We sell flying gear to hobby pilots under our own brand and have it made under contract. We want a ducted tiny whoop: a small FPV quadcopter with guarded propellers, sold without a battery.

1. Volume: 20,000 a year.
2. Size: 85 mm class (motor to motor across the diagonal), no more than 130 mm square and 55 mm tall as it stands.
3. Mass: no more than 40 g without the pack.
4. Packs: it takes the two-cell packs that pilots own: 7.4 V (8.7 V full), 300 to 520 mAh, up to 30 g, 12 to 13 mm thick, up to 17.5 mm wide, 48 to 68 mm long, with XT30 plugs. The pack goes in by hand, without straps or tools, and stays put against ten times its weight.
5. Flight: thrust of at least twice the weight with the heaviest pack, and 3 minutes of lively flying on 450 mAh.
6. Crashes: it flies on after hitting a wall at 3 m/s. Walls and furniture must not reach the blade tips from the side.
7. Picture: analog video at 5.8 GHz for the pilots' goggles, 25 mW at most. The view adjusts from level to 35 degrees up.
8. Control: pilots use 2.4 GHz radios. Picture and control must work at 100 m in the open.
9. Settings: an ordinary micro-USB plug (grip 10.6 x 8.5 mm) reaches its socket with only the pack removed.
10. Repair: a pilot changes a propeller or a motor with hand tools, without soldering.
11. Tail: a place for an optional upright light strip, 25 x 5 x 0.8 mm.
12. Use: indoors, and outdoors in dry weather.
13. Maker: a plastics and rubber moulder that also builds circuit boards. It cannot mould polycarbonate thinner than 1 mm.

---

**What the flight and the wall ask**

At the brief's limits the aircraft weighs 40 + 30 = 70 g, or 0.69 N. Each rotor carries 0.17 N in hover and must reach 0.34 N. A crash at 3 m/s brings 0.07 x 3² / 2 = 0.3 J; stopped within 3 mm, that is about 100 N. Ten times the weight of a 30 g pack is 3 N.

**How large a propeller fits between 60 mm centres**

An 85 mm diagonal puts the motors 60.1 mm apart along each side. A 63 mm propeller would overlap its neighbour. A 40 mm one fits easily, but ideal hover power goes with 1/diameter, so it needs 52/40 = 1.3 times as much. I take a three-blade propeller of 52.17 mm. The guard ring has a 53.1 mm bore, which leaves 0.5 mm at the tips, and is 55.5 mm across its lip. The tips run below the lip.

The blades thin to about 0.4 mm near the tip. The maker cannot mould that in polycarbonate, so propellers are bought, in two hands. Diagonal pairs turn the same way, so that their torques cancel.

**Direct drive**

For 0.34 N, ideal power is 0.34^1.5 / √(2 x 1.2 x 0.00214) = 2.8 W. If only 30% of shaft power does useful work, a rotor needs about 9 W, or 2 to 3 mN m between 45,000 and 30,000 rpm. A bought 1102 outrunner of 10,000 rpm per volt gives 0.95 mN m per ampere: 4.8 mN m at 5 A, and 22 W at 45,000 rpm. No gears are needed. Its two 1.5 x 4 x 2 mm bearings carry less than a newton of thrust.

The shaft centres the propeller, and two M2 screws 5 mm apart drive it. At the 5.7 mN m peak each screw sees 5.7 / 5 = 1.1 N. A plain push fit would rely on friction in a 1.5 mm bore.

**One frame, drawn straight from its mould**

Separate ducts on a cross would be easy to replace, but every joint adds screws and a place to crack. One moulding holds the rings, motor seats, board posts and pack cradle. Polypropylene bends where stiffer plastics crack, and the same volume in polycarbonate would weigh a third more. The ring wall is 0.9 to 1 mm, with a 0.6 mm lip.

Eight struts, 1.8 mm wide, spring in pairs from four forks round each motor. Beside its vent hole a fork is left with about 2 x 1.6 mm, 19 mm from the ring. With rounded edges it sees 0.34 / 4 x 19 / 0.73 = 2.2 MPa at twice hover thrust. Crashes decide their size, not flight.

A closed battery tunnel would need a moving core. Instead the pack lies on two hoops, 2 mm thick and 2.5 and 2.9 mm long, and a 1.6 mm deck, 8 mm long, crosses the bay within the gap between them. From above, the tool reaches the hoops past the deck; from below, it reaches the deck through the gap. The gap's faces lean 3 degrees so that the tool halves close cleanly.

**Holding a pack without a strap**

The bay is 17.7 mm wide. Packs vary by 1 mm in thickness, so a rigid bay would rattle or jam. A silicone pad under the deck leaves 11.4 mm free height. A 12.5 mm pack squeezes its two ribs by 1.1 of 4.4 mm; with about 28 mm² of rib and a modulus near 1.7 MPa, that gives 12 N. Friction above and below then holds about 11 N, and about 5 N for a 12 mm pack.

A stop under the front wall, 7.2 mm wide and 3.2 mm thick, sets the pack's place. Packs of 60 to 68 mm that touch it balance the aircraft within 2 mm. Shorter ones are centred by eye.

**Board on rubber, canopy on posts**

At 45,000 rpm the rotors shake the frame at 750 Hz, and the gyro sits on the flight board. Screwing the board down would pass that straight on, so it floats in four silicone grommets. The canopy's feet land on the post tops, not on the rubber. The heights therefore set the squeeze, 0.2 mm per flange, however hard the screws are driven.

The board is 28.5 mm square and 1 mm thick, turned 45 degrees so that its corners meet posts on the centre lines. It carries the flight controller, four 5 A drives, receiver and video transmitter. That takes eight layers, pressed from two four-layer halves with their own blind vias.

**A camera that tilts**

The bought 14 x 14 mm camera has no pivots. A moulded ABS bracket is glued round its lens holder and hangs between the canopy's cheeks on two screws. The lens moves in an upright slot whose ends stop it at 12 degrees down and 39 up. It stands more than 40 mm behind the front of the rings, so a wall met in level flight touches the rings first. A corner, or a wall met steeply nose down, may reach the lens.

For that case the glue has 70 mm². At 5 MPa it bears 350 N against 100 N. The canopy is polypropylene, 0.9 mm thick, 1.2 mm at the crown and 1.8 mm under the tilt screws. Three slides in its mould form the lens slot and the openings in the cheeks.

**Wires**

Three wires run from each motor under its ring to a plug beneath the board. The camera's wires loop over the board and round a notch in its edge. The battery lead leaves at the rear left, and its XT30 plug hangs free. The video antenna rises on the right, the receiver's wire on the left.

**Assembly and repair**

Button the pad into the deck and screw the motors on from below. Glue the camera into its bracket, slide both up into the canopy and drive the tilt screws. Fit the fuse, sockets, leads and grommets to the board, and plug in the camera while everything is open. Lower the board onto its posts, then the canopy, and drive four screws. Motor plugs go in from below. Then come the propellers, and last the battery plug, soldered to its leads under two heat-shrink sleeves.

**Check against the brief**

- Volume: met for the injection mouldings; even at a minute a shot, 20,000 take 333 hours a year in each mould. The 80,000 grommets a year, each pressed for minutes, need a mould with several cavities.
- Size: met. 85 mm diagonal, 115.6 mm square, 46 mm to the crown and about 48 mm to the video antenna's tip.
- Mass: to be worked out. As drawn it is 36.3 g without the pack; the board's chips, which aren't drawn, the new motor plugs, the pack's catch and the fuse at the battery plug must fit in the 3.7 g left.
- Pack fit: not shown yet. The widest has 0.1 mm each side, which moulding tolerance can use up, so the bay's width has to be worked out with it; the hoops' strength under a 13 mm pack is to be tested. The supply only steps down, so single cells are not served.
- Pack hold: to be tested. The 12 mm pack is the worst case: an estimated 5 N against 3 N.
- Thrust: to be tested; 22 W available in bursts, and 22 x 15 / 20 = 16.5 W once the current drops, against 9 W per rotor.
- Flight time: to be tested. 80% of 3.3 Wh at an assumed mean of 45 W gives 3.5 minutes.
- Crash: to be tested. With 100 N on the lens, each tilt screw would press a 1.2 mm cheek with 50 / (1.4 x 1.2) = 30 MPa, about the yield of polypropylene, and could stretch the hole; the cheeks are 1.8 mm thick there, for 50 / (1.4 x 1.8) = 20 MPa. The pack stop has to bear the pack's share, 100 x 30 / 70 = 43 N. At 1.8 mm thick and 2 mm down the pack's end, its root would see about 50 MPa. At 3.2 mm thick and nearly 6 mm down, it sees 43 x 5.15 / 11.1 = 20 MPa and presses the pack with 43 / 41 = 1 MPa; whether that dents the cells needs a test. In a tail-first hit only friction holds the pack, 5 to 17 N against 43 N, so it slides back; the frame needs a catch behind it.
- Guarding: met; the rings stand from 16.8 to 23.1 mm up, and the tips turn between about 20.9 and 22.4 mm. A dent of over 0.5 mm brings the ring onto them, which the crash test must cover.
- View: met, 12 degrees down to 39 up.
- Video power: to be tested; set for 25 mW, the output stage would have no margin to the limit, so it is set to 16 mW, which leaves 1.9 dB for its spread.
- Reach: to be tested. At 100 m, 16 mW arrives about 88 dB down, near -76 dBm. Control at 2.4 GHz loses about 80 dB; which protocol its receiver must speak is still to be asked of the buyer.
- USB: clear as drawn, but only just. A rear hoop that leaned back as it rose would come within 0.1 mm of the grip; its rear face stands nearly upright and leaves 12.23 - 8.5 / 2 - 7.8 = 0.2 mm at every height. If the tolerances of frame, socket and soft-mounted board add up to more, the hoop must move forward; that sum is still to be done.
- Repair: met. Two screws free a propeller; three screws and a plug free a motor, and the new motor plugs must keep it so.
- Light strip: met. Two forks take it in slots 5.5 mm deep that narrow from 1.6 to 1 mm; nothing clips it in, so it needs a dab of glue.
- Dry use: nothing is sealed, nor need it be. But plain polypropylene turns brittle near freezing and in long sunlight, so a tough, UV-stabilised grade must be chosen.

Other points stay open. A 13 mm pack needs about 17 N to slide and puts about 11 N on the rear hoop, the one nearer the pad. Spread evenly on simple supports, that would be 11 x 18 / 8 / 0.61 = 41 MPa in a 1.2 mm hoop at the section left by its lead-in, past the yield of polypropylene. Both hoops are therefore 2 mm thick, for 41 x (1.2 / 2)² = 15 MPa, at the cost of 0.8 mm of height. The hoop's built-in ends lower this, but sag and creep need a test, and packs should come out after flying. The motor plugs carry up to 5 A against a catalogue 1 A per pin, and full throttle draws 20 A through a plug rated for 15 A lasting and 30 A peak. The battery plug relies on short bursts, so the flight controller reads the current at a shunt and drops the drives to 15 A in all after 3 seconds. The motor plugs are over their rating even at the mean, 45 / 7.4 / 4 = 1.5 A, so their heating needs a test. This need is missed: plugs rated for 5 A a pin must replace them, and their room and mass have to be worked out. Without a fuse, a short could start a fire, so a 20 A chip fuse sits on the board where the plus lead arrives. A short through a pack of about 0.06 ohm draws 7.4 / 0.06 = 120 A; that the fuse holds through the drives' 24 A peaks and opens soon enough on a weak pack needs a test. The lead ahead of it is still unguarded: before release the fuse must move up to the battery plug.

The model that follows doesn't have the new motor plugs, the pack's catch or the fuse at the battery plug yet, and they hold up its release.

design.py (build123d, millimetres) builds the pieces and their assembly, and ends with product, the parts list, where each made piece names the folder of its shop programs. Its other words: bodies: what moves as one, the first standing still; joins: how the copies of a body hold; joints: a tree, each at 0 in the pose drawn; holds_by: the pair that keeps a setting, or hand, or load; stops: copies that meet at the end of a range; cables: drawn only; order: each copy with the way it comes from, and how far; show: about six seconds of the product at work; yearly: how many are made in a year; spec: the ratings, loads, sizes and flows of such a product; drives: what moves each axis; tools: tool points with their payload; balances: it walks, flies, swims or balances. Part 1 of 2:

FILE: design.py
"""85 mm two-cell whoop quadcopter. The nose points to -x, its left side to -y; it stands on its battery cradle."""
import functools
import math

from build123d import *

# Layout
WHEELBASE = 85
ARM = WHEELBASE / 2 / math.sqrt(2)
DRAFT, SHUT_OFF = 1, 3  # lean of moulded walls, and of the faces where cavity and core close on each other
# rotor: place of its axis, hand (1 anticlockwise from above), angle of the propeller screws
ROTORS = {"rear right": (ARM, ARM, 1, 251), "front right": (-ARM, ARM, -1, 69),
          "rear left": (ARM, -ARM, -1, 173), "front left": (-ARM, -ARM, 1, 184)}
AXES = [(x, y) for x, y, _, _ in ROTORS.values()]

# Frame: guard rings
RING_BOTTOM, RING_TOP = 16.8, 23.1
RING_BORE, RING_WALL = 26.55, 0.9
FLARE_Z, LIP_R, LIP_LAND = 21.2, 27.75, 0.6
# Frame: motor seats and struts
SEAT_Z, SEAT_T, SEAT_R = 10.8, 1.6, 6.5
STRUT_W, STRUT_H, STRUT_EDGE = 1.8, 1.8, 0.5
STRUT_END, STRUT_RING_Z = RING_BORE + 0.35, 17.2
STRUT_RISE = [(SEAT_R, 0), (11, 0.15), (15, 0.37), (20, 0.65), (STRUT_END, 1)]  # radius, share of the climb
PETAL_AT, PETAL_R, CROTCH_R = 14.2, 8.8, 1.2
STRUT_BLEND, STRUT_BLEND_INSET = 1.5, 0.35
PIP_D, PIP_AT, PIP_Z = 2, 25.8, 19.1
FORK_PIP_D, FORK_PIP_AT, FORK_PIP_Z = 1.8, 10.4, 12.25
SEAT_VENT_D, SEAT_VENT_AT = 1.3, 7.4
CLIP_HOLE_D = 3.4
# Frame: what ties the rings together
BRIDGE_AT, BRIDGE_R, BRIDGE_T, BRIDGE_BOTTOM, BRIDGE_ARC = 43.4, 14, 1.6, 18.8, 84
TIE_AT, TIE_T, TIE_BOTTOM, TIE_BLEND = 27, 1.1, 20.8, 1.3
BUMPER_AT, BUMPER_W, BUMPER_T, BUMPER_TOP, BUMPER_R = 34.8, 4.4, 1.4, 27.7, 1.6
LUG_X, LUG_W, LUG_TIP, LUG_ROOT, LUG_WALL, LUG_DRAFT, LUG_SLOT_DRAFT = 51.9, 3.1, 10.3, 20.8, 0.75, 0.6, 3
# Frame: board posts
BOARD_PATTERN = 25.5  # whoop standard
POST_AT = BOARD_PATTERN / math.sqrt(2)
POST_D, POST_SEAT_Z, POST_PAD_D, POST_PAD_T = 2.8, 21, 4.8, 1
PILOT_D, PILOT_DEEP, PILOT_LEAD_IN = 1.1, 3.7, 0.2  # for 1.4 thread-forming screws
SPIGOT_H, SPIGOT_SOCKET_D = 0.5, (3.2, 3)  # each post stands this far into a tapered socket in a foot of the canopy
POST_DISH_R = (3.1, 4.3)
RIB_SLOPE_FROM = 21.5
# Frame: cradle for a two-cell pack, 12 to 13 thick, up to 17.5 wide and 48 to 68 long. It slides in from the rear, over two hoops, up to a stop
PACK_T = 12.5
BAY_W, BAY_H, BAY_R, BAY_LEAN = 17.7, 13.2, 0.5, 0.6
CRADLE_T, SIDE_T, HOOP_RAMP = 2, 1, (0.8, 0.4)  # the side walls leave 0.3 to each motor plug on its straight way in
FRONT_HOOP = (-10.3, -7.8)
REAR_HOOP = (4.9, 7.8)  # stands clear of a micro-B plug's grip, 10.6 x 8.5
RAIL_END, RAIL_NECK, RAIL_RISE, PAD_ARC = 13, 11.2, 19, 9
ARCH_Z, RAIL_TOP, RAIL_DIP = 11.1, 13.6, (7, 9.8)  # the rails dip to give room round the motor plugs
DECK_Z, DECK_T, DECK_SPAN = 17.8, 1.6, 18  # a bridge over the pack, between the hoops
DECK_TOP, ROOF_Z = DECK_Z + DECK_T, CRADLE_T + BAY_H
KEEL_RAMP = (4, 1.5)
STOP_AT, STOP_Z, STOP_Y, STOP_T = 35.5, 8.8, (-3.6, 3.6), 3.2  # hangs under the front wall and bears the 43 N of a pack in a crash; a pack of 60 to 68 that lies against it balances the aircraft within 2 mm

# Pack pad: silicone of 40 Shore A under the deck. Its two ribs press the pack onto both hoops with 12 N (6 N at 12 thick, 19 N at 13),
# so that it takes 11 N, 36 times its weight, to slide it (5 N and 17 N)
PAD_SQUEEZE, PAD_L, PAD_BASE_T = 1.1, 7.8, 0.8
PAD_H = DECK_Z - (CRADLE_T + PACK_T - PAD_SQUEEZE)
PAD_RIB_W, PAD_RIB_PITCH, PAD_RAMP_H, PAD_RAMPS = 2.6, 12.4, 1.8, (0.9, 2.5)  # length of the front ramp and of the rear one
STUD, STUD_BARB, STUD_HEAD_H = (6, 2.2), 0.5, 0.9  # buttons into a slot of the deck

# Motor 1102
MOTOR_D, MOTOR_H, SHAFT_D = 13.5, 8.3, 1.5
MOTOR_L, SHAFT_ABOVE = 16, 5
SHAFT_BELOW = MOTOR_L - MOTOR_H - SHAFT_ABOVE
MOTOR_PCD, MOTOR_THREAD, BASE_T = 6.6, 1.4, 1.7
TUBE_D, TUBE_H = 4.8, 5.6
BEARING_D, BEARING_H = 4, 2
STATOR_D, STATOR_H, STATOR_Z, SLOTS = 11, 2, 3.2, 9
POLES, AIR_GAP, SLEEVE_T = 12, 0.15, 0.4
SLEEVE_Z, SLEEVE_H, RIM_H = 2.7, 3, 0.4
BELL_HUB_D, BELL_HUB_T = 7.8, 2
BELL_ARCHES, BELL_ARCH_AT, BELL_ARCH_R, BELL_RIB, BELL_TURN = 3, 8.2, 4.7, 0.7, -15
PROP_SCREW_PITCH, PROP_THREAD, PROP_SCREW_L, PROP_SCREW_HEAD = 5, 2, 7, (3.5, 1.8)

# Propeller 2023, the catalogue part that this motor is made for
PROP_D, BLADES, PROP_HOLE_D = 52.17, 3, 2.2
HUB_D, HUB_H, HUB_CAP_D, HUB_CAP_T = 8.6, 5, 9.3, 0.7
# radius, chord, blade angle, lead of the chord's middle, its height, thickness
BLADE = [(3.5, 5.4, 43, 0, 2.5, 1.7), (6.3, 7, 39.5, -0.2, 2.35, 1.55), (9.1, 8.3, 34.5, -0.6, 2.2, 1.35), (11.9, 8.94, 31, -1, 2.2, 1.1),
         (14.7, 8.8, 29, -1.3, 2.25, 0.95), (17.5, 8.1, 27, -1.5, 2.3, 0.8), (20.3, 7, 24.5, -1.7, 2.4, 0.68), (23.1, 5.6, 22, -1.9, 2.5, 0.55),
         (26.2, 3.6, 20, -2.1, 2.6, 0.36)]  # the outer third is a tenth of its chord thick
BLADE_EDGE, CAMBER, TIP_R = 0.22, 0.04, 5
# share of the chord from the trailing edge, and how much of the full thickness the section has there
AIRFOIL = [(0, 0), (0.12, 0.27), (0.28, 0.57), (0.46, 0.84), (0.65, 1), (0.8, 0.95), (0.91, 0.75), (0.975, 0.42), (1, 0)]

# Flight board and its soft mounts
BOARD_SIDE, BOARD_T, BOARD_TURN = 28.5, 1, 45
EAR_D, NOTCH_D, NOTCH_MOUTH = 5.4, 3.7, 3
WIRE_NOTCH_AT, WIRE_NOTCH_W, WIRE_NOTCH_DEEP = 0.9, 5, 0.7  # way for the camera wires
GROMMET_D, GROMMET_FLANGE = 4.7, 1.4  # as fitted
GROMMET_SQUEEZE, GROMMET_BORE, GROMMET_WAIST = 0.2, 2.6, 3.8  # as moulded: each flange is this much thicker
GROMMET_H = BOARD_T + 2 * GROMMET_FLANGE
BOARD_Z = POST_SEAT_Z + GROMMET_FLANGE
FOOT_Z = POST_SEAT_Z + GROMMET_H
POSTS = [(POST_AT, 0), (0, POST_AT), (-POST_AT, 0), (0, -POST_AT)]
BOARD_PLACE = Location((0, 0, BOARD_Z), BOARD_TURN)
# Places on the board, in its own coordinates. Sockets lie underneath
SOCKET_OUT, SOCKET_ALONG, SOCKET_PITCH, SOCKET_HOLE_D = 12, 6, 1.25, 0.5  # Molex PicoBlade 53047, three pins
SOCKET_SIZE, SOCKET_OFFSET, PLUG_OUT = (5.5, 3.2, 4.2), 0.45, 1.3
# rotor: turn of its board edge from +x, and the way along that edge to its socket
DRIVE_EDGES = {"rear right": (0, 1), "front right": (90, -1), "rear left": (270, -1), "front left": (180, 1)}
CAMERA_SOCKET_AT, VIDEO_PITCH = (-10, 3.65), 1.2  # Molex Pico-EZmate 78171, three pins, for wires of 28 to 30 AWG
VIDEO_SOCKET_X, VIDEO_SOCKET_W, VIDEO_SOCKET_H, VIDEO_WIRE_D, VIDEO_WIRE_Z, PLUG_GRIP = (-2.5, 2), 5.4, 1.55, 0.7, -0.9, 0.04
USB_AT, USB_TURN, USB_SIZE = (9.7, -7.6), 45, (7.5, 2.6, 4.9)  # USB micro-B, upright
USB_LEGS = [(-2.8, -1.07, 1.2), (2.8, -1.07, 1.2), (0, 1.07, 1.6)]
USB_LEG_W = 0.5
BATTERY_PADS, BATTERY_HOLE_D = [(1.8, -11.2), (4.9, -11.2)], 1.8
FUSE_AT, FUSE_SIZE = (1.8, -8), (1.6, 3.2, 0.9)  # on top, beside the plus pad
VIDEO_ANTENNA_AT, RADIO_ANTENNA_AT = (3.2, 5.75), (-11.6, 6.8)

# Battery plug, XT30: its square side, +y, is plus; its rounded side is minus
XT30_SIZE, XT30_PITCH, XT30_PIN_D = (10.4, 10.2, 5.2), 5, 2
XT30_PLUS, XT30_MINUS = XT30_PITCH / 2, -XT30_PITCH / 2
XT30_SKIRT, XT30_WAIST = 1.2, (0.4, 2.4, 0.35)  # the skirt round the solder cups; the finger groove's place, width and depth
CUP_D, CUP_L, BATTERY_WIRE_D = 2.6, 2.4, 1.6
SHRINK_L, SHRINK_T = 6, 0.3  # heat-shrink from the bottom of the skirt onto the lead
XT30_TURN = 40
XT30_PLACE = Location((39.9, -17.3, XT30_SIZE[2] / 2), XT30_TURN)

# Canopy. Rows of its dome: height, front, rear, half width, fullness of the front
DOME = [(23.3, -14.7, 14.8, 11, 1.8), (26.5, -14.3, 13.5, 10.85, 1.9), (29.7, -13.8, 12.2, 10.7, 2.05), (32.8, -13.1, 10.9, 10.5, 2.3),
        (35.8, -12.1, 9.6, 10.3, 2.6), (38.6, -11, 8.3, 9.95, 2.8), (41, -9.8, 6.9, 9.2, 2.8), (43, -8.6, 5.1, 7.9, 2.7),
        (44.5, -7.4, 3, 5.9, 2.5), (45.45, -6, 0.6, 3.6, 2.2), (45.9, -4.3, -1.8, 1.2, 2)]
DOME_WIDEST, DOME_WAIST, REAR_FULL = -3, 33.8, 2.2
CANOPY_T, CROWN_T, SKIRT_Z = 0.9, 1.2, 28.8
FOOT_D, FOOT_T, FOOT_HOLE_D, FOOT_EDGE = 4.6, 1.2, 1.6, 0.35
FOOT_BOSS_D, FOOT_BOSS_H = 3.4, 0.2
SLOT_W, SLOT_Z, SLOT_RIM = 9.9, (29.8, 44.7), 0.7
# Dished windows: the crest of each bevel lies on the dome, its lip lies deeper
CROWN_CREST, CROWN_LIP, CROWN_DEEP = (-6, 8.2, 4.7, 0.4), (-1.6, 5.9, 3.1, 0.65), 0.9  # front, rear, half width, fullness of the front
ALMOND_AT, ALMOND_SLANT = (-8.9, 38.2), 55
ALMOND_CREST, ALMOND_LIP, ALMOND_DEEP = (4.7, 1.2, 1.6), (3.6, 0.7, 0.75), 0.45  # half length, bulge of the upper edge and of the lower one
SEAM, SEAM_D, SEAM_H = [(-8, 43.3), (-6.6, 44.2), (-4.5, 44.6), (-2.2, 44.3), (-1, 43.5), (-0.7, 42.4)], 0.3, 0.08  # the seam over each cheek, as (x, z)
CHEEK_IN, CHEEK_OUT = 8.1, 9.9  # 1.8 thick under the tilt screws, for a blow on the lens
CHEEK_PAD_X, CHEEK_RAMP_Z = (-8, -2.4), (30.6, 33)  # the bracket's ears ride up a ramp onto these pads
EAR_SEAT_IN, EAR_SEAT_PLAY, EAR_END_PLAY = 7.2, 0.05, 0.1  # a quarter-round seat stops each ear in line with its screw, which draws the cheek in
TILT_SEAT_D = 3
# Rear and front foot, where each leaves the dome: how far out, the dome's radius and lean there, radius of the blend, flare of the foot's sides
END_FEET = {1: (13.65, 11, 27, 3, 15), -1: (14.35, 9.5, 14, 2.3, 19)}
LEG_BLEND, LEG_CORNER_R = 1.8, 0.9

# Camera, 14 x 14, and its tilt
PIVOT_X, PIVOT_Z, TILT = -5.3, 34.8, 33
LENS_AHEAD, LENS_ABOVE = 8.8, 1.4
LENS_D, LENS_RING_T, BARREL_D, GLASS_D = 9.2, 1.4, 7, 3
HOLDER_D, HOLDER_FROM, HOLDER_BASE, HOLDER_BASE_AT = 9.6, 4.8, 10, 9
CAMERA_W, CAMERA_BOARD_AT, CAMERA_BOARD_T, CAMERA_CORNER = 14, 10.6, 0.8, 3
COLLAR_T, COLLAR_L, BRACKET_EAR_D, EAR_PLAY = 1.2, 2.6, 3.2, 0.15
GLUE_LINE, LEAD_IN = 0.06, 0.3  # 70 mm2 of glue round the holder bear 350 N; a blow on the lens at 3 m/s gives 100 N
CAMERA_SOCKET_ON_BACK = (-0.5, 4.4)
TILT_RANGE = (-45, 6)  # from end to end of the slot: 12 degrees down to 39 up
# The camera's own axes: z out of the lens, y up, origin on the lens axis beside the tilt screws
CAMERA_PLACE = Pos(PIVOT_X, 0, PIVOT_Z) * Rot(0, TILT, 0) * Location(Plane((0, 0, LENS_ABOVE), x_dir=(0, -1, 0), z_dir=(-1, 0, 0)))

UP = (Align.CENTER, Align.CENTER, Align.MIN)
DOWN = (Align.CENTER, Align.CENTER, Align.MAX)


def slope(height, angle=DRAFT):
    return height * math.tan(math.radians(angle))


def polar(r, angle):
    return r * math.cos(math.radians(angle)), r * math.sin(math.radians(angle))


def outline(plane, points):
    """A face from corner points on a plane."""
    return Face(Wire.make_polygon([plane.from_local_coords(p) for p in points]))


# ---------------------------------------------------------------- frame

def strut_curve(seat_z, ring_z):
    """Top or underside of the motor seat and its struts, from the axis into the ring's wall."""
    with BuildLine() as curve:
        Line((0, seat_z), (SEAT_R, seat_z))
        Spline([(r, seat_z + part * (ring_z - seat_z)) for r, part in STRUT_RISE], tangents=[(1, 0), polar(1, 20)])
    return curve.line


@functools.cache
def ring_blank():
    with BuildPart() as ring:
        with Locations((0, 0, RING_BOTTOM)):
            Cone(RING_BORE + RING_WALL, LIP_R, RING_TOP - RING_BOTTOM, align=UP)
    return ring.part


@functools.cache
def ring_bore():
    with BuildPart() as bore:
        with BuildSketch(Plane.XZ):
            with BuildLine():
                wall = Line((RING_BORE, RING_BOTTOM), (RING_BORE + slope(FLARE_Z - RING_BOTTOM), FLARE_Z))
                TangentArc(wall @ 1, (LIP_R - LIP_LAND, RING_TOP), tangent=wall % 1)
                Polyline((LIP_R - LIP_LAND, RING_TOP), (0, RING_TOP), (0, RING_BOTTOM), wall @ 0)
            make_face()
        revolve(axis=Axis.Z)
    return bore.part


def strut_band(inset=0.0):
    """The dish that seat and struts are cut from."""
    with BuildPart() as band:
        with BuildSketch(Plane.XZ):
            with BuildLine():
                low, high = SEAT_Z - SEAT_T + inset, SEAT_Z - inset
                add(strut_curve(low, STRUT_RING_Z + inset))
                add(strut_curve(high, STRUT_RING_Z + STRUT_H - inset))
                Line((0, low), (0, high))
                Line((STRUT_END, STRUT_RING_Z + inset), (STRUT_END, STRUT_RING_Z + STRUT_H - inset))
            make_face()
        revolve(axis=Axis.Z)
    return band.part


def strut_windows(grow=0.0):
    """The eight openings between the struts, from above."""
    crotch = (PETAL_R + STRUT_W - grow) * math.sqrt(2)
    with BuildSketch() as fork:
        Polygon((crotch, 0), (crotch + 16, -16), (crotch + 16, 16), align=None)
        fillet(fork.vertices().sort_by(Axis.X)[0], CROTCH_R)
    with BuildSketch() as windows:
        with PolarLocations(PETAL_AT + 15, 4, 45):
            SlotCenterToCenter(30, 2 * (PETAL_R + grow))
        with PolarLocations(0, 4):
            add(fork.sketch)
    return windows.sketch


def strut_blends():
    """Webs that blend the end of each strut into the ring."""
    with BuildSketch() as windows:
        add(strut_windows(0.05))
        Circle(RING_BORE + 0.15, mode=Mode.INTERSECT)
        fillet([corner for corner in windows.vertices() if math.hypot(corner.X, corner.Y) > RING_BORE and abs(corner.Y) > 0.01], STRUT_BLEND)
        Circle(RING_BORE - 2.5 * STRUT_BLEND)
    with BuildPart() as blends:
        add(strut_band(STRUT_BLEND_INSET))
        extrude(windows.sketch, amount=RING_TOP, mode=Mode.SUBTRACT)
    return blends.part


@functools.cache
def spider():
    """Motor seat with four forks and eight struts that rise to the ring."""
    strut_off = PETAL_R + STRUT_W / 2
    with BuildPart() as part:
        add(strut_band())
        extrude(strut_windows(), amount=RING_TOP, mode=Mode.SUBTRACT)
        radial = lambda edge: abs(math.hypot((edge @ 0.5).X, (edge @ 0.5).Y) - math.hypot((edge @ 0).X, (edge @ 0).Y)) > 0.01
        fillet([edge for face in part.faces() if abs(face.normal_at().Z) > 0.5 for edge in face.edges() if radial(edge)], STRUT_EDGE)
        add(strut_blends())
        # round pads where the ejector pins bear
        with BuildSketch(Plane.XY.offset(RING_BOTTOM + 0.2)):
            with PolarLocations(math.sqrt(PIP_AT ** 2 - strut_off ** 2), 4, 45):
                with Locations((0, strut_off), (0, -strut_off)):
                    Circle(PIP_D / 2)
        extrude(amount=PIP_Z - RING_BOTTOM - 0.2)
        with BuildSketch(Plane.XY.offset(FORK_PIP_Z)):
            with PolarLocations(FORK_PIP_AT, 4):
                Circle(FORK_PIP_D / 2)
        extrude(amount=-1)
        with BuildSketch():
            Circle(CLIP_HOLE_D / 2)
            with PolarLocations(SEAT_VENT_AT, 4):
                Circle(SEAT_VENT_D / 2)
        extrude(amount=RING_TOP, mode=Mode.SUBTRACT)
    return part.part


def motor_turn(x, y):
    """Each motor's leads point to the middle of the frame."""
    return math.degrees(math.atan2(-y, -x))


MOTOR_HOLES = [polar(MOTOR_PCD / 2, 60 + 120 * k) for k in range(3)]
MOTOR_PLACES = [Location((x, y, SEAT_Z), motor_turn(x, y)) for x, y in AXES]


def wall_section(at, thick, bottom=RING_BOTTOM):
    """Corners of an upright wall that narrows downward, as (across, z)."""
    lean = slope(RING_TOP - bottom)
    return [(at - thick / 2 + lean, bottom), (at + thick / 2 - lean, bottom), (at + thick / 2, RING_TOP), (at - thick / 2, RING_TOP)]


def post_dish():
    """Room for the board's ear and grommet round one post."""
    return Solid.make_cone(*POST_DISH_R, RING_TOP - POST_SEAT_Z, Plane(origin=(POST_AT, 0, POST_SEAT_Z)))


def rib_slope(width):
    """The rib falls from the tie to the post."""
    side = outline(Plane.XZ.offset(-width / 2), [(POST_AT, POST_SEAT_Z), (RIB_SLOPE_FROM, POST_SEAT_Z), (TIE_AT - TIE_T, RING_TOP), (POST_AT, RING_TOP)])
    return Solid.extrude(side, (0, -width, 0))


@functools.cache
def ring_link(keel):
    """What lies between two rings, along +x: board post, its three ribs, the tie and the outer bridge."""
    bottom = ROOF_Z if keel else RING_BOTTOM  # front and rear ribs are the roof of the battery bay
    toward_ring = math.degrees(math.atan2(ARM, ARM - POST_AT))
    with BuildPart() as link:
        bridge = outline(Plane.XZ, wall_section(BRIDGE_AT - BRIDGE_T / 2, BRIDGE_T, BRIDGE_BOTTOM))
        centre = Axis((BRIDGE_AT + BRIDGE_R, 0, 0), (0, 0, 1))
        revolve(bridge.rotate(centre, -BRIDGE_ARC / 2), centre, BRIDGE_ARC)
        extrude(outline(Plane.XZ, wall_section(TIE_AT, TIE_T, TIE_BOTTOM)), amount=4, both=True)
        with BuildSketch(Plane.XY.offset(TIE_BOTTOM)):  # the tie blends into both rings
            with Locations((TIE_AT, 0)):
                Rectangle(TIE_T / 2 + TIE_BLEND, 6, align=(Align.MIN, Align.CENTER))
            with Locations((TIE_AT + TIE_T / 2 + 0.05, 0)):
                RectangleRounded(6, 2 * (ARM - RING_BORE - RING_WALL), TIE_BLEND, align=(Align.MIN, Align.CENTER), mode=Mode.SUBTRACT)
        extrude(amount=RING_TOP - TIE_BOTTOM)
        extrude(outline(Plane.YZ.offset(POST_AT), wall_section(0, TIE_T, bottom if keel else BRIDGE_BOTTOM)), amount=TIE_AT - POST_AT, dir=(1, 0, 0))
        if keel:
            ramp = [(TIE_AT - KEEL_RAMP[0], bottom), (TIE_AT, bottom), (TIE_AT, bottom + KEEL_RAMP[1])]
            extrude(outline(Plane.XZ, ramp), amount=TIE_T, both=True, mode=Mode.SUBTRACT)
        for side in (1, -1):
            way = (*polar(1, side * toward_ring), 0)
            extrude(outline(Plane((POST_AT, 0, 0), x_dir=(-way[1], way[0], 0), z_dir=way), wall_section(0, TIE_T)), amount=6, dir=way)
        add(post_dish(), mode=Mode.SUBTRACT)
        add(rib_slope(2 * TIE_T), mode=Mode.SUBTRACT)
        with Locations((POST_AT, 0, 0)):
            with Locations((0, 0, POST_SEAT_Z)):
                Cylinder(POST_PAD_D / 2, POST_PAD_T, align=DOWN)
                Cone(POST_D / 2 - slope(POST_SEAT_Z - bottom, 3), POST_D / 2, POST_SEAT_Z - bottom, align=DOWN)
                Cone(POST_D / 2, POST_D / 2 - slope(GROMMET_H + SPIGOT_H, 0.6), GROMMET_H + SPIGOT_H, align=UP)
            chamfer(link.edges().group_by(Axis.Z)[-1], PILOT_LEAD_IN)
            with Locations((0, 0, FOOT_Z + SPIGOT_H)):
                Cylinder(PILOT_D / 2, PILOT_DEEP, align=DOWN, mode=Mode.SUBTRACT)
    return link.part


def lug_slot(side):
    """The slot that takes one end of a light strip."""
    a, b = LUG_X + LUG_WALL, LUG_X + LUG_WALL + LUG_W - 2 * LUG_WALL
    plan = [(a, side * (LUG_TIP - 1.5)), (b, side * (LUG_TIP - 1.5)), (b, side * (LUG_TIP + 5.6)), (a, side * (LUG_TIP + 3.3))]
    return Solid.extrude_taper(outline(Plane.XY.offset(RING_TOP), plan[::-side]), (0, 0, RING_BOTTOM + LUG_WALL - RING_TOP), LUG_SLOT_DRAFT)


def bay_section(top, outside=False):
    """The battery bay across the aircraft, or the outside of the cradle round it."""
    half, floor, radius = (BAY_W / 2 + SIDE_T, 0, BAY_R + SIDE_T) if outside else (BAY_W / 2, CRADLE_T, BAY_R)
    with BuildSketch(Plane.YZ) as section:
        Polygon((-half, floor), (half, floor), (half + slope(top - floor, BAY_LEAN), top), (-half - slope(top - floor, BAY_LEAN), top), align=None)
        fillet(section.vertices().group_by(Axis.Y)[0], radius)
    return section.sketch


def gap_edges(z):
    """Front and rear edge of the gap between the hoops, which narrows upward, as (x, z). The deck is twice as long as the rear one's x."""
    return (FRONT_HOOP[1] + slope(z, SHUT_OFF), z), (REAR_HOOP[0] - slope(z, SHUT_OFF), z)


def hoop_gap(top):
    """The room between the hoops and under the deck, from the side."""
    (front, rear), (x, z) = gap_edges(RAIL_TOP), gap_edges(top)[1]
    return outline(Plane.XZ, [*gap_edges(0), (x, z), (-x, z), (-rear[0], RAIL_TOP), front])


def rail_line():
    """Upper edge of the cradle's side wall, front to rear."""
    rear = [gap_edges(DECK_TOP)[1], gap_edges(RAIL_TOP)[1], (RAIL_DIP[0], RAIL_TOP), (RAIL_DIP[1], RAIL_RISE), (RAIL_END, RAIL_RISE)]
    return [(-x, z) for x, z in rear[::-1]] + rear


@functools.cache
def cradle():
    """Two hoops under the board, joined on each side by an arched rail; the deck stands on the rails."""
    with BuildPart() as under_deck:
        low = DECK_SPAN / 2 + slope(DECK_Z, BAY_LEAN)
        extrude(outline(Plane.YZ, [(-low, 0), (low, 0), (DECK_SPAN / 2, DECK_Z), (-DECK_SPAN / 2, DECK_Z)]), amount=RAIL_END, both=True)
        extrude(hoop_gap(DECK_Z), amount=BAY_W, both=True, mode=Mode.INTERSECT)
    with BuildPart() as bay:
        extrude(bay_section(RING_TOP), amount=RAIL_END, both=True)
        extrude(hoop_gap(DECK_TOP), amount=BAY_W, both=True, mode=Mode.SUBTRACT)
    with BuildPart() as part:
        extrude(bay_section(DECK_TOP, outside=True), amount=RAIL_END, both=True)
        with BuildSketch(Plane.XZ) as side:
            Polygon((FRONT_HOOP[0], 0), (FRONT_HOOP[1], 0), *gap_edges(ARCH_Z), (REAR_HOOP[0], 0), (REAR_HOOP[1] - slope(CRADLE_T), 0), (REAR_HOOP[1], CRADLE_T),
                    (RAIL_NECK, RING_BOTTOM), *rail_line()[::-1], (-RAIL_NECK, RING_BOTTOM), align=None)
            fillet(side.vertices().filter_by_position(Axis.Y, ARCH_Z, ARCH_Z), 1.2)
        extrude(amount=BAY_W, both=True, mode=Mode.INTERSECT)
        add([bay.part, under_deck.part], mode=Mode.SUBTRACT)
        with Locations(*AXES):
            Cone(STRUT_END + slope(RAIL_RISE), STRUT_END, RAIL_RISE, align=UP, mode=Mode.SUBTRACT)
        # lead-in on the rear edge of each hoop
        for _, x in (FRONT_HOOP, REAR_HOOP):
            long, high = HOOP_RAMP
            ramp = [(x - long, CRADLE_T), (x + long / 2, CRADLE_T - 1.5 * high), (x + long / 2, CRADLE_T)]
            extrude(outline(Plane.XZ, ramp), amount=BAY_W / 2 - BAY_R, both=True, mode=Mode.SUBTRACT)
        with BuildSketch(Plane.XY.offset(DECK_Z)):
            SlotOverall(*STUD, rotation=90)
        extrude(amount=DECK_T, mode=Mode.SUBTRACT)
        with BuildSketch(Plane.XY.offset(DECK_Z)):
            SlotOverall(STUD[0] + 2 * LEAD_IN, STUD[1] + 2 * LEAD_IN, rotation=90)
        extrude(amount=LEAD_IN, taper=45, mode=Mode.SUBTRACT)
    return part.part


def bumper():
    """The rounded tab ahead of the lens."""
    with BuildPart() as tab:
        with BuildSketch(Plane.YZ.offset(-BUMPER_AT)) as front:
            Polygon((-BUMPER_W / 2, RING_TOP), (BUMPER_W / 2, RING_TOP), (BUMPER_R + 0.1, BUMPER_TOP), (-BUMPER_R - 0.1, BUMPER_TOP), align=None)
            fillet(front.vertices().group_by(Axis.Y)[-1], BUMPER_R)
        extrude(amount=BUMPER_T / 2, both=True)
        cheeks = tab.faces().filter_by(Axis.X)
        fillet([edge for edge in cheeks.edges() if edge.center().Z > RING_TOP + 0.1], BUMPER_T / 3)
    return tab.part


def pack_stop():
    """The wall between the front rings, which carries the bumper and runs down as the pack's stop."""
    with BuildPart() as stop:
        extrude(outline(Plane.XZ, wall_section(-STOP_AT, STOP_T, STOP_Z)), amount=BUMPER_W, both=True)
        with BuildSketch(Plane.YZ.offset(-BUMPER_AT)) as front:
            root = STOP_Y[1] + slope(RING_BOTTOM - STOP_Z)
            right = [(root, RING_BOTTOM), (BUMPER_W, RING_BOTTOM), (BUMPER_W, RING_TOP)]
            Polygon(*[(y, STOP_Z) for y in STOP_Y], *right, *[(-y, z) for y, z in right[::-1]], align=None)
            fillet(front.vertices().group_by(Axis.Y)[0], STOP_T / 3)
        extrude(amount=STOP_T, both=True, mode=Mode.INTERSECT)
    return stop.part


@functools.cache
def make_frame():
    with BuildPart() as frame:
        for turn in range(0, 360, 90):
            add(ring_link(turn % 180 == 0), rotation=(0, 0, turn))
        add(cradle())
        # pads on the rings, where the cradle hangs
        for x, y in AXES:
            pad = outline(Plane.XZ, [(RING_BORE + 0.2, RING_BOTTOM), (LIP_R + 0.12, RING_BOTTOM), (LIP_R + 0.03, RING_TOP), (RING_BORE + 0.2, RING_TOP)])
            middle = motor_turn(x, y) + 3 * math.copysign(1, x * y)
            revolve(pad.rotate(Axis.Z, middle - PAD_ARC / 2).translate((x, y, 0)), Axis((x, y, 0), (0, 0, 1)), PAD_ARC)
        add(bumper())
        add(pack_stop())
        # forks for a light strip
        for side in (1, -1):
            plan = [(LUG_X, side * LUG_TIP), (LUG_X + LUG_W, side * LUG_TIP), (LUG_X + LUG_W, side * LUG_ROOT), (LUG_X, side * LUG_ROOT)]
            add(Solid.extrude_taper(outline(Plane.XY.offset(RING_TOP), plan[::-side]), (0, 0, RING_BOTTOM - RING_TOP), LUG_DRAFT))
            add(lug_slot(side), mode=Mode.SUBTRACT)
        with Locations(*AXES):
            add(ring_blank())
            add(ring_bore(), mode=Mode.SUBTRACT)
            add(spider())
        with Locations(*MOTOR_PLACES):
            with Locations(*MOTOR_HOLES):
                Cylinder(MOTOR_THREAD / 2 + 0.1, 2 * SEAT_T + 1, mode=Mode.SUBTRACT)
    return frame.part


def make_pack_pad():
    """Lies against the deck at z = 0: a base with two ramped ribs below and a barbed stud above."""
    with BuildPart() as pad:
        Box(PAD_L, PAD_RIB_PITCH + PAD_RIB_W, PAD_BASE_T, align=DOWN)
        end, (front, rear) = PAD_L / 2, PAD_RAMPS
        with BuildSketch(Plane.XZ.offset(PAD_RIB_PITCH / 2), Plane.XZ.offset(-PAD_RIB_PITCH / 2)) as rib:
            Polygon((-end, 0), (-end, PAD_RAMP_H - PAD_H), (front - end, -PAD_H), (end - rear, -PAD_H), (end, PAD_RAMP_H - PAD_H), (end, 0), align=None)
            fillet(rib.vertices().group_by(Axis.Y)[0], 0.8)
        extrude(amount=PAD_RIB_W / 2, both=True)
        with BuildSketch():
            SlotOverall(*STUD, rotation=90)
        extrude(amount=DECK_T)
        with BuildSketch(Plane.XY.offset(DECK_T)):
            SlotOverall(STUD[0] + 2 * STUD_BARB, STUD[1] + 2 * STUD_BARB, rotation=90)
        extrude(amount=STUD_HEAD_H, taper=35)
    return pad.part


# ---------------------------------------------------------------- propellers

def blade_section(row, hand):
    """Points on the back and the face of a blade section, from the trailing edge to the leading edge."""
    r, chord, angle, lead, height, thick = row
    run, rise = polar(chord, angle)
    back, face = [], []
    for t, full in AIRFOIL:
        middle = height + (t - 0.5) * rise + 4 * CAMBER * chord * (t * (1 - t) - 0.125)
        half = (BLADE_EDGE + (thick - BLADE_EDGE) * full) / 2 / math.cos(math.radians(angle))
        y = hand * (lead + (t - 0.5) * run)
        back.append(Vector(r, y, middle + half))
        face.append(Vector(r, y, middle - half))
    return back, face


def propeller(hand):
    sections = []
    for row in BLADE:
        back, face = blade_section(row, hand)
        steps = list(range(len(back)))
        sections.append(Face(Wire([Edge.make_spline(back, parameters=steps), Edge.make_line(back[-1], face[-1]),
                                   Edge.make_spline(face[::-1], parameters=steps), Edge.make_line(face[0], back[0])])))
    with BuildPart() as blade:
        loft(sections)
        with BuildSketch(Plane.XY.offset(-HUB_H)):
            with Locations((PROP_D / 2 - TIP_R - 0.08, hand * BLADE[-1][3])):
                Circle(TIP_R)
                Rectangle(PROP_D, 2 * TIP_R + 8, align=(Align.MAX, Align.CENTER))
        extrude(amount=3 * HUB_H, mode=Mode.INTERSECT)
    with BuildPart() as prop:
        with Locations((0, 0, HUB_H)):
            Cylinder(HUB_CAP_D / 2, HUB_CAP_T, align=DOWN)
        chamfer(prop.edges().filter_by(GeomType.CIRCLE), 0.2)
        Cone(HUB_D / 2 - slope(HUB_H), HUB_D / 2, HUB_H, align=UP)
        with PolarLocations(0, BLADES):
            add(blade.part)
        Cylinder(SHAFT_D / 2, 3 * HUB_H, mode=Mode.SUBTRACT)
        Cone(SHAFT_D / 2 + 0.2, SHAFT_D / 2, 0.3, align=UP, mode=Mode.SUBTRACT)
        with GridLocations(PROP_SCREW_PITCH, 0, 2, 1):
            Cylinder(PROP_HOLE_D / 2, 3 * HUB_H, mode=Mode.SUBTRACT)
    return prop.part


def make_propeller_ccw():
    return propeller(1)


def make_propeller_cw():
    return propeller(-1)


# ---------------------------------------------------------------- canopy

@functools.cache
def dome(depth=0.0):
    """The canopy's outer form; with depth 1, its inside."""
    top, (_, nose, tail, side, _) = DOME[-1][0], DOME[4]
    draw_in = lambda size, wall=CANOPY_T: 1 - depth * wall / size
    grid = []
    for z, front, rear, half, full in DOME:
        height = z if z < DOME_WAIST else DOME_WAIST + (z - DOME_WAIST) * draw_in(top - DOME_WAIST, CROWN_T)
        points = []
        for k in range(24):
            c, s = polar(1, 15 * k)
            reach, end, power = (DOME_WIDEST - front, DOME_WIDEST - nose, full) if c < 0 else (rear - DOME_WIDEST, tail - DOME_WIDEST, min(full + 0.3, REAR_FULL))
            r = (abs(c) ** power + abs(s) ** power) ** (-1 / power)
            points.append((DOME_WIDEST + reach * r * c * draw_in(end), half * r * s * draw_in(side), height))
        grid.append(Wire([Edge.make_spline(points, periodic=True, parameters=list(range(25)))]))
    return Solid.make_loft(grid)


# Underside of the skirt and the legs: (x, z) along the aircraft and (y, z) across it
UNDER_ALONG = [(-13.1, FOOT_Z), (-10.6, SKIRT_Z), (3, SKIRT_Z), (8, FOOT_Z)]
UNDER_ACROSS = [(-15.2, FOOT_Z), (-11, SKIRT_Z), (11, SKIRT_Z), (15.2, FOOT_Z)]
# A side leg from the front (y, z) and from above (x, y)
FOOT_TIP, FOOT_TOP = POST_AT + FOOT_D / 2, FOOT_Z + FOOT_T
SIDE_LEG_TOP = [(FOOT_TIP + 1, FOOT_TOP), (15.7, FOOT_TOP), (12.2, SKIRT_Z + 1.1), (8, SKIRT_Z + 3.4)]
SIDE_TOE, SIDE_LEG_L = (-15, 195), 5.3  # start and sweep of the round end; the straight rear edge
SIDE_LEG_REAR = [(-4.2, 10.4), (-4.2, 8)]
SIDE_LEG_FRONT = [(-3, 14.8), (-5.2, 11.8), (-10, 8)]


@functools.cache
def under_canopy():
    with BuildPart() as under:
        extrude(outline(Plane.XZ, UNDER_ALONG), amount=20, both=True)
        extrude(outline(Plane.YZ, UNDER_ACROSS), amount=20, both=True, mode=Mode.INTERSECT)
        with Locations((0, 0, FOOT_Z)):
            Box(70, 70, 15, align=DOWN)
    return under.part


# The large arch on each side: height, edge of the rear leg, corner radius
ARCH_FRONT, ARCH_LEAN = -3.8, 3
ARCH = [(22.8, 4.2, 1.5), (27.8, 4.45, 1.9), (32.8, 4.8, 2.4), (37.8, 5.4, 3.1), (42.8, 7, 4.4)]


@functools.cache
def arch(side):
    sections = []
    for z, inner, radius in ARCH:
        with BuildSketch(Plane.XY.offset(z)) as plan:
            with Locations((ARCH_FRONT + slope(z - ARCH[0][0], ARCH_LEAN), side * inner)):
                RectangleRounded(25 - inner, 21 - 1.3 * inner, radius, align=(Align.MIN, Align.MIN if side > 0 else Align.MAX))
        sections.append(plan.sketch.face().outer_wire())
    return Solid.make_loft(sections)


def on_dome(points, way, deep):
    """Points dropped onto the dome against way, and sunk until they lie deep under its face."""
    hits = [max(dome().find_intersection_points(Axis(point, way)), key=lambda hit: hit[0].dot(way)) for point in points]
    return [at - way * (deep / normal.dot(way)) for at, normal in hits]


def closed_spline(points):
    ways = [(after - before) * 0.55 for before, after in zip(points[-1:] + points, points[1:] + points[:1])]
    return Edge.make_spline(points, ways, periodic=True, parameters=list(range(len(points) + 1)), scale=False)


def dished_window(crest, lip, way, deep, sunk=0.0):
    """A window with a bevel all round, between a flat outline outside the dome and one inside it."""
    middle = sum(lip, Vector()) / len(lip)
    loops = [[middle + (point - middle) * 0.9 for point in lip], on_dome(lip, way, sunk + deep), on_dome(crest, way, sunk - 0.1), crest]
    edges = [closed_spline(loop) for loop in loops]
    walls = [Face.make_surface_from_curves(a, b) for a, b in zip(edges, edges[1:])]
    return Solid(Shell([Face(Wire([edges[0]])), *walls, Face(Wire([edges[-1]]))])).fix()


def teardrop(z, front, rear, half, full, grow=0.0):
    front, rear, half = front - grow, rear + grow, half + grow
    mid = rear - 1.15 * half
    right = [(front + 0.25 * (mid - front), full * half), (mid, half), (rear - 0.3 * half, 0.68 * half)]
    return [Vector(x, y, z) for x, y in [(front, 0), *right, (rear, 0), *[(x, -y) for x, y in right[::-1]]]]


@functools.cache
def crown_window(sunk=0.0):
    """The window in the crown; sunk by a wall, the inside of its dish."""
    return dished_window(teardrop(46.8, *CROWN_CREST), teardrop(37.8, *CROWN_LIP, -sunk / 3), Vector(0, 0, 1), CROWN_DEEP, sunk)


@functools.cache
def almond(side):
    """The window in each cheek."""
    def shape(y, half, upper, lower):
        along = polar(1, ALMOND_SLANT)
        plane = Plane((ALMOND_AT[0], side * y, ALMOND_AT[1]), x_dir=(along[0], 0, along[1]), z_dir=(0, -1, 0))
        edge = [(-1, 0), (-0.7, 0.52), (0, 1), (0.7, 0.58)]
        return [plane.from_local_coords((way * u * half, way * v * bulge)) for way, bulge in ((1, upper), (-1, lower)) for u, v in edge]

    return dished_window(shape(12.5, *ALMOND_CREST), shape(SLOT_W / 2, *ALMOND_LIP), Vector(0, side, 0), ALMOND_DEEP)


def seam(side):
    path = Edge.make_spline(on_dome([(x, 0, z) for x, z in SEAM], Vector(0, side, 0), SEAM_D / 2 - SEAM_H))
    return Solid.sweep(Face(Wire.make_circle(SEAM_D / 2, Plane(path @ 0, z_dir=path % 0))), path)


def lens_slot(grow=0.0):
    with BuildPart() as slot:
        with BuildSketch(Plane.YZ.offset(PIVOT_X)):
            with Locations((0, sum(SLOT_Z) / 2)):
                SlotOverall(SLOT_Z[1] - SLOT_Z[0] + 2 * grow, SLOT_W + 2 * grow, rotation=90)
        extrude(amount=-22)
    return slot.part


def tilt_screw_cut(side):
    """Hole and flat seat for one tilt screw."""
    with BuildPart() as cut:
        with BuildSketch(Plane.XZ.offset(-side * (CHEEK_IN - 1))):
            with Locations((PIVOT_X, PIVOT_Z)):
                Circle(FOOT_HOLE_D / 2)
        extrude(amount=-side * 3)
        with BuildSketch(Plane.XZ.offset(-side * CHEEK_OUT)):
            with Locations((PIVOT_X, PIVOT_Z)):
                Circle(TILT_SEAT_D / 2)
        extrude(amount=-side * 8)
    return cut.part


@functools.cache
def canopy_outside():
    """The dome with the bead round the lens slot and the two seams."""
    with BuildPart() as part:
        add(dome().translate((-0.5, 0, 0.05)))
        add(lens_slot(SLOT_RIM), mode=Mode.INTERSECT)
        add(dome())
        add([seam(1), seam(-1)])
    return part.part


@functools.cache
def canopy_room():
    """The inside, less the crown's dish and the two pads and seats that take the ears of the camera bracket."""
    (x0, x1), (z0, z1), top, radius = CHEEK_PAD_X, CHEEK_RAMP_Z, DOME[-1][0], BRACKET_EAR_D / 2 + EAR_SEAT_PLAY
    with BuildSketch(Plane.XZ) as seat:
        with Locations((PIVOT_X, PIVOT_Z - radius)):
            Rectangle(2.5 * radius, top - PIVOT_Z, align=(Align.MAX, Align.MIN))
            Rectangle(radius, radius, align=(Align.MAX, Align.MIN), mode=Mode.SUBTRACT)
        with Locations((PIVOT_X, PIVOT_Z)):
            Circle(radius, mode=Mode.SUBTRACT)
    with BuildPart() as room:
        add(dome(1))
        add(crown_window(0.8), mode=Mode.SUBTRACT)
        for side in (1, -1):
            pad = [(CHEEK_OUT, z0), (CHEEK_IN, z1), (CHEEK_IN, top), (CHEEK_OUT, top)]
            extrude(outline(Plane.YZ.offset(x0), [(side * y, z) for y, z in pad]), amount=x1 - x0, dir=(1, 0, 0), mode=Mode.SUBTRACT)
            extrude(seat.sketch.moved(Pos(0, side * EAR_SEAT_IN)), amount=3, dir=(0, side, 0), mode=Mode.SUBTRACT)
    return room.part


def round_top_edges(leg):
    """Rounds the edges where a leg's upper faces meet its upright sides, up to where they sink into the dome."""
    top = leg.bounding_box().max.Z
    upper = [face for face in leg.faces() if face.normal_at().Z > 0.1]
    sides = [edge for face in leg.faces() if abs(face.normal_at().Z) < 0.01 for edge in face.edges()]
    return leg.fillet(FOOT_EDGE, [edge for face in upper for edge in face.edges() if edge in sides and edge.center().Z < top - 0.01])


def end_foot(out, radius, lean, blend, flare):
    """A flat foot along +x, which blends up into the dome."""
    with BuildPart() as foot:
        with BuildSketch(Plane.XZ) as side:
            inner, top = out - radius + 1, FOOT_TOP + blend
            Polygon((inner, FOOT_Z), (FOOT_TIP + 1, FOOT_Z), (FOOT_TIP + 1, FOOT_TOP), (out, FOOT_TOP), (out - slope(blend, lean), top), (inner, top), align=None)
            fillet(side.vertices().sort_by_distance((out, FOOT_TOP))[0], blend)
        revolve(axis=Axis((out - radius, 0, 0), (0, 0, 1)))
        with BuildSketch(Plane.XY.offset(FOOT_Z)):
            with BuildLine():
                toe = CenterArc((POST_AT, 0), FOOT_D / 2, flare - 90, 180 - 2 * flare)
                right, left = PolarLine(toe @ 1, 9, direction=toe % 1), PolarLine(toe @ 0, 9, direction=-(toe % 0))
                Line(right @ 1, left @ 1)
            make_face()
        extrude(amount=2 * blend, mode=Mode.INTERSECT)
    return round_top_edges(foot.part)


def side_leg():
    """The right leg, which falls from the skirt to its foot."""
    with BuildPart() as leg:
        with BuildSketch(Plane.YZ) as rise:
            Polygon((SIDE_LEG_TOP[-1][0], SKIRT_Z), *UNDER_ACROSS[2:], (FOOT_TIP + 1, FOOT_Z), *SIDE_LEG_TOP, align=None)
            fillet([rise.vertices().sort_by_distance(corner)[0] for corner in SIDE_LEG_TOP[1:3]], LEG_BLEND)
        extrude(amount=14, both=True)
        with BuildSketch():
            with BuildLine():
                toe = CenterArc((0, POST_AT), FOOT_D / 2, *SIDE_TOE)
                FilletPolyline(toe @ 0, toe @ 0 - (toe % 0) * SIDE_LEG_L, *SIDE_LEG_REAR, radius=LEG_CORNER_R)
                Spline(toe @ 1, *SIDE_LEG_FRONT, tangents=[toe % 1, polar(1, 215)])
                Line(SIDE_LEG_REAR[-1], SIDE_LEG_FRONT[-1])
            make_face()
        extrude(amount=40, mode=Mode.INTERSECT)
    return round_top_edges(leg.part)


@functools.cache
def canopy_legs():
    with BuildPart() as legs:
        add(side_leg())
        mirror(about=Plane.XZ)
        for way, sizes in END_FEET.items():
            add(end_foot(*sizes), rotation=(0, 0, 90 - 90 * way))
        add(dome(0.5), mode=Mode.SUBTRACT)
        with BuildSketch(Plane.XY.offset(FOOT_TOP)):  # a seat for each screw's head; the front one runs into the blend, so that the slide draws
            with Locations(*POSTS):
                Circle(FOOT_BOSS_D / 2)
            with Locations((-POST_AT, 0)):
                Rectangle(FOOT_BOSS_D, FOOT_BOSS_D, align=(Align.MIN, Align.CENTER))
        extrude(amount=FOOT_BOSS_H, taper=45)
    return legs.part


@functools.cache
def foot_hole():
    """The socket for a post, and the screw's hole."""
    with BuildPart() as hole:
        with Locations((0, 0, FOOT_Z)):
            Cone(SPIGOT_SOCKET_D[0] / 2, SPIGOT_SOCKET_D[1] / 2, SPIGOT_H, align=UP)
            Cylinder(FOOT_HOLE_D / 2, FOOT_T + FOOT_BOSS_H, align=UP)
    return hole.part


@functools.cache
def canopy_blank():
    """The canopy without what the side cores form."""
    with BuildPart() as blank:
        add(canopy_outside())
        add(canopy_room(), mode=Mode.SUBTRACT)
        for cut in (under_canopy(), arch(1), arch(-1), crown_window()):
            add(cut, mode=Mode.SUBTRACT)
        add(canopy_legs())
        with Locations(*POSTS):
            add(foot_hole(), mode=Mode.SUBTRACT)
    return blank.part


def make_canopy():
    with BuildPart() as canopy:
        add(canopy_blank())
        add(lens_slot(), mode=Mode.SUBTRACT)
        for side in (1, -1):
            add(almond(side), mode=Mode.SUBTRACT)
            add(tilt_screw_cut(side), mode=Mode.SUBTRACT)
    return canopy.part


# ---------------------------------------------------------------- camera and its bracket

def behind_lens(depth):
    return Plane.XY.offset(LENS_AHEAD - depth)


def bracket_pilot(side):
    """Pilot hole of one tilt screw, with its lead-in, and the way out along its axis."""
    with BuildPart() as pilot:
        with Locations(Plane((side * (CHEEK_IN - EAR_END_PLAY), -LENS_ABOVE, 0), z_dir=(side, 0, 0))):
            Cylinder(PILOT_D / 2, PILOT_DEEP - 1.1, align=DOWN)
            Cone(PILOT_D / 2, PILOT_D / 2 + PILOT_LEAD_IN, PILOT_LEAD_IN, align=DOWN)
            Cylinder(PILOT_D / 2 + PILOT_LEAD_IN, 6, align=UP)
    return pilot.part


@functools.cache
def bracket_blank():
    with BuildPart() as bracket:
        with BuildSketch(behind_lens(HOLDER_BASE_AT)):
            Circle(HOLDER_D / 2 + COLLAR_T)
        extrude(amount=COLLAR_L)
        # ears, which flank the square foot of the lens holder and keep it from turning
        for side in (1, -1):
            with BuildSketch(Plane.YZ.offset(side * (HOLDER_BASE / 2 + EAR_PLAY))):
                with Locations((-LENS_ABOVE, 0)):
                    Circle(BRACKET_EAR_D / 2)
            extrude(amount=side * (CHEEK_IN - EAR_END_PLAY - HOLDER_BASE / 2 - EAR_PLAY))
            chamfer(bracket.faces().sort_by(Axis.X)[-1 if side > 0 else 0].edges(), LEAD_IN)
            web = [(4, -LENS_ABOVE - 0.8), (CHEEK_IN - 1.8, -LENS_ABOVE - 0.8), (CHEEK_IN - 1.8, -LENS_ABOVE + 1.2), (5, 2), (4, 2)]
            extrude(outline(behind_lens(HOLDER_BASE_AT), [(side * x, y) for x, y in web]), amount=1.9, dir=(0, 0, 1))
        with Locations(behind_lens(HOLDER_BASE_AT)):
            bore = HOLDER_D / 2 + GLUE_LINE
            Cylinder(bore, COLLAR_L, align=UP, mode=Mode.SUBTRACT)
            Cone(bore + LEAD_IN - 0.05, bore, LEAD_IN, align=UP, mode=Mode.SUBTRACT)
    return bracket.part


def make_camera_bracket():
    with BuildPart() as bracket:
        add(bracket_blank())
        for side in (1, -1):
            add(bracket_pilot(side), mode=Mode.SUBTRACT)
    return bracket.part


def make_camera():
    """Lens barrel with its notched ring, and the holder."""
    with BuildPart() as camera:
        with BuildSketch(behind_lens(LENS_RING_T)):
            Circle(LENS_D / 2)
            with PolarLocations(LENS_D / 2 + 0.25, 12):
                Circle(0.6, mode=Mode.SUBTRACT)
        extrude(amount=LENS_RING_T)
        with Locations(behind_lens(LENS_RING_T)):
            Cylinder(BARREL_D / 2, HOLDER_FROM - LENS_RING_T, align=DOWN)
        with Locations(behind_lens(HOLDER_FROM)):
            Cone(HOLDER_D / 2, HOLDER_D / 2 - 0.4, 0.4, align=DOWN)
        with Locations(behind_lens(HOLDER_FROM + 0.4)):
            Cylinder(HOLDER_D / 2, HOLDER_BASE_AT - HOLDER_FROM - 0.4, align=DOWN)
        with BuildSketch(behind_lens(CAMERA_BOARD_AT)):
            RectangleRounded(HOLDER_BASE, HOLDER_BASE, 0.8)
        extrude(amount=CAMERA_BOARD_AT - HOLDER_BASE_AT)
        with Locations(behind_lens(0)):
            Cone(GLASS_D / 2, GLASS_D / 2 + 1.3, 0.8, align=DOWN, mode=Mode.SUBTRACT)
            Cylinder(GLASS_D / 2, 1.6, align=DOWN, mode=Mode.SUBTRACT)
        with Locations(behind_lens(CAMERA_BOARD_AT)):
            Box(7.6, 7.6, 2, align=UP, mode=Mode.SUBTRACT)  # room of the sensor
    return camera.part


def make_camera_glass():
    with BuildPart() as glass:
        with BuildSketch(Plane.XZ):
            with BuildLine():
                Polyline((0, LENS_AHEAD - 0.3), (0, LENS_AHEAD - 1.6), (GLASS_D / 2, LENS_AHEAD - 1.6), (GLASS_D / 2, LENS_AHEAD - 0.8))
                TangentArc((0, LENS_AHEAD - 0.3), (GLASS_D / 2, LENS_AHEAD - 0.8), tangent=(1, 0))
            make_face()
        revolve(axis=Axis.Z)
    return glass.part

def make_camera_board():
    with BuildPart() as board:
        with BuildSketch(behind_lens(CAMERA_BOARD_AT)) as square:
            Rectangle(CAMERA_W, CAMERA_W)
            chamfer(square.vertices(), CAMERA_CORNER)
        extrude(amount=-CAMERA_BOARD_T)
        with Locations(behind_lens(CAMERA_BOARD_AT)):
            Box(6.5, 6.5, 0.7, align=UP)  # image sensor
        with Locations(behind_lens(CAMERA_BOARD_AT + CAMERA_BOARD_T)):
            with Locations((-2, -2.6)):
                Box(4, 4, 0.7, align=DOWN)
            with Locations((3.2, -2.2)):
                Box(2, 2.5, 1, align=DOWN)
    return board.part


# ---------------------------------------------------------------- flight board, grommets, sockets and plugs

def drive_place(name):
    """Middle pin of a motor socket; x points to the board's edge."""
    turn, along = DRIVE_EDGES[name]
    return Rot(0, 0, turn) * Pos(SOCKET_OUT, along * SOCKET_ALONG)


USB_PLACE = Location(USB_AT, USB_TURN)


def board_outline():
    with BuildSketch() as shape:
        Rectangle(BOARD_SIDE, BOARD_SIDE)
        with GridLocations(BOARD_PATTERN, BOARD_PATTERN, 2, 2):
            Circle(EAR_D / 2)
        fillet(shape.vertices(), 0.6)
        with PolarLocations(POST_AT, 4, BOARD_TURN):
            Circle(NOTCH_D / 2, mode=Mode.SUBTRACT)
            Rectangle(EAR_D, NOTCH_MOUTH, align=(Align.MIN, Align.CENTER), mode=Mode.SUBTRACT)
        with Locations((-BOARD_SIDE / 2 + WIRE_NOTCH_DEEP, WIRE_NOTCH_AT)):
            RectangleRounded(3, WIRE_NOTCH_W, 0.6, align=(Align.MAX, Align.CENTER), mode=Mode.SUBTRACT)
    return shape.sketch


def make_flight_board():
    with BuildPart() as board:
        with BuildSketch():
            add(board_outline())
            with Locations(*[drive_place(name) for name in ROTORS]):
                with GridLocations(0, SOCKET_PITCH, 1, 3):
                    Circle(SOCKET_HOLE_D / 2, mode=Mode.SUBTRACT)
            with Locations(*BATTERY_PADS):
                Circle(BATTERY_HOLE_D / 2, mode=Mode.SUBTRACT)
            for x, y, length in USB_LEGS:
                with Locations(USB_PLACE * Pos(x, y)):
                    SlotOverall(length, USB_LEG_W, mode=Mode.SUBTRACT)
        extrude(amount=BOARD_T)
    return board.part


def make_grommet():
    with BuildPart() as grommet:
        with BuildSketch(Plane.XZ) as section:
            Rectangle(GROMMET_D / 2, GROMMET_H + 2 * GROMMET_SQUEEZE, align=(Align.MIN, Align.MIN))
            fillet(section.vertices().group_by(Axis.X)[-1], 0.5)
            Rectangle(GROMMET_BORE / 2, 2 * GROMMET_H, align=(Align.MIN, Align.MIN), mode=Mode.SUBTRACT)
            with Locations((GROMMET_WAIST / 2, GROMMET_FLANGE + GROMMET_SQUEEZE)):
                Rectangle(GROMMET_D, BOARD_T, align=(Align.MIN, Align.MIN), mode=Mode.SUBTRACT)
        revolve(axis=Axis.Z)
    return grommet.part


def motor_plug_body(grip=0.0):
    """What of the plug enters the socket: a block with a key on one side."""
    long, wide, _ = SOCKET_SIZE
    with BuildSketch() as section:
        with Locations((SOCKET_OFFSET, 0)):
            Rectangle(wide - 1, long - 1 + grip)
            with Locations((wide / 2 - 0.5, 0)):
                Rectangle(0.5, 2)
    return section.sketch


def header_shell():
    """Housing and pins of an upright three-pin header, under z = 0."""
    long, wide, high = SOCKET_SIZE
    with BuildPart() as shell:
        with Locations((SOCKET_OFFSET, 0)):
            Box(wide, long, high, align=DOWN)
        extrude(motor_plug_body().moved(Pos(0, 0, -1.2)), amount=-high, mode=Mode.SUBTRACT)
        with BuildSketch(Plane.XY.offset(-high)):  # lead-in
            with Locations((SOCKET_OFFSET, 0)):
                Rectangle(wide - 1 + 2 * LEAD_IN, long - 1 + 2 * LEAD_IN)
        extrude(amount=LEAD_IN, taper=45, mode=Mode.SUBTRACT)
        with GridLocations(0, SOCKET_PITCH, 1, 3):
            Cylinder(0.16, high - 0.8, align=DOWN)
    return shell.part


def make_motor_socket():
    with BuildPart() as socket:
        add(header_shell())
        with GridLocations(0, SOCKET_PITCH, 1, 3):
            Cylinder(SOCKET_HOLE_D / 2 - 0.05, BOARD_T + 0.3, align=UP)
    return socket.part


def make_camera_socket():
    with BuildPart() as socket:
        add(header_shell())
        with Locations((SOCKET_OFFSET - SOCKET_SIZE[1] / 2, 0, -SOCKET_SIZE[2] + 1)):
            Box(1.2, 1.2, 1.6, align=UP, mode=Mode.SUBTRACT)  # window of the friction lock
    return socket.part


def make_motor_plug():
    long, wide, high = SOCKET_SIZE
    with BuildPart() as plug:
        extrude(motor_plug_body(PLUG_GRIP).moved(Pos(0, 0, -1.2)), amount=1.2 - high)
        with Locations((SOCKET_OFFSET, 0, -high)):
            Box(wide - 0.6, long - 0.3, PLUG_OUT, align=DOWN)
        with GridLocations(0, SOCKET_PITCH, 1, 3):
            Cylinder(0.16, high - 0.6, align=DOWN, mode=Mode.SUBTRACT)
            with Locations((0, 0, -high - PLUG_OUT)):
                Cylinder(0.5, 0.6, align=UP, mode=Mode.SUBTRACT)
    return plug.part


def video_plug_plan(grip=0.0):
    """The plug's outline: a flat block whose two shoulders key it."""
    x0, x1 = VIDEO_SOCKET_X
    with BuildSketch(Plane.XY.offset(-0.3)) as plan:
        with Locations((x0, 0)):
            Rectangle(x1 - x0 - 0.6, VIDEO_SOCKET_W - 1.4 + grip, align=(Align.MIN, Align.CENTER))
        with Locations((x0 + 1.4, 0)):
            Rectangle(1, VIDEO_SOCKET_W - 0.8)
    return plan.sketch


def make_video_socket():
    """A tray under z = 0. The plug is pressed in from below, and its wires leave toward -x."""
    x0, x1 = VIDEO_SOCKET_X
    with BuildPart() as socket:
        with Locations(((x0 + x1) / 2, 0)):
            Box(x1 - x0, VIDEO_SOCKET_W, VIDEO_SOCKET_H, align=DOWN)
        extrude(video_plug_plan(), amount=-VIDEO_SOCKET_H, mode=Mode.SUBTRACT)
    return socket.part


def make_video_plug():
    with BuildPart() as plug:
        extrude(video_plug_plan(PLUG_GRIP), amount=0.3 - VIDEO_SOCKET_H)
        with Locations((VIDEO_SOCKET_X[0], 0, VIDEO_WIRE_Z)):
            with GridLocations(0, VIDEO_PITCH, 1, 3):
                Cylinder(VIDEO_WIRE_D / 2 + 0.05, 2, rotation=(0, 90, 0), mode=Mode.SUBTRACT)
    return plug.part


def make_fuse():
    with BuildPart() as fuse:
        Box(*FUSE_SIZE, align=UP)
    return fuse.part
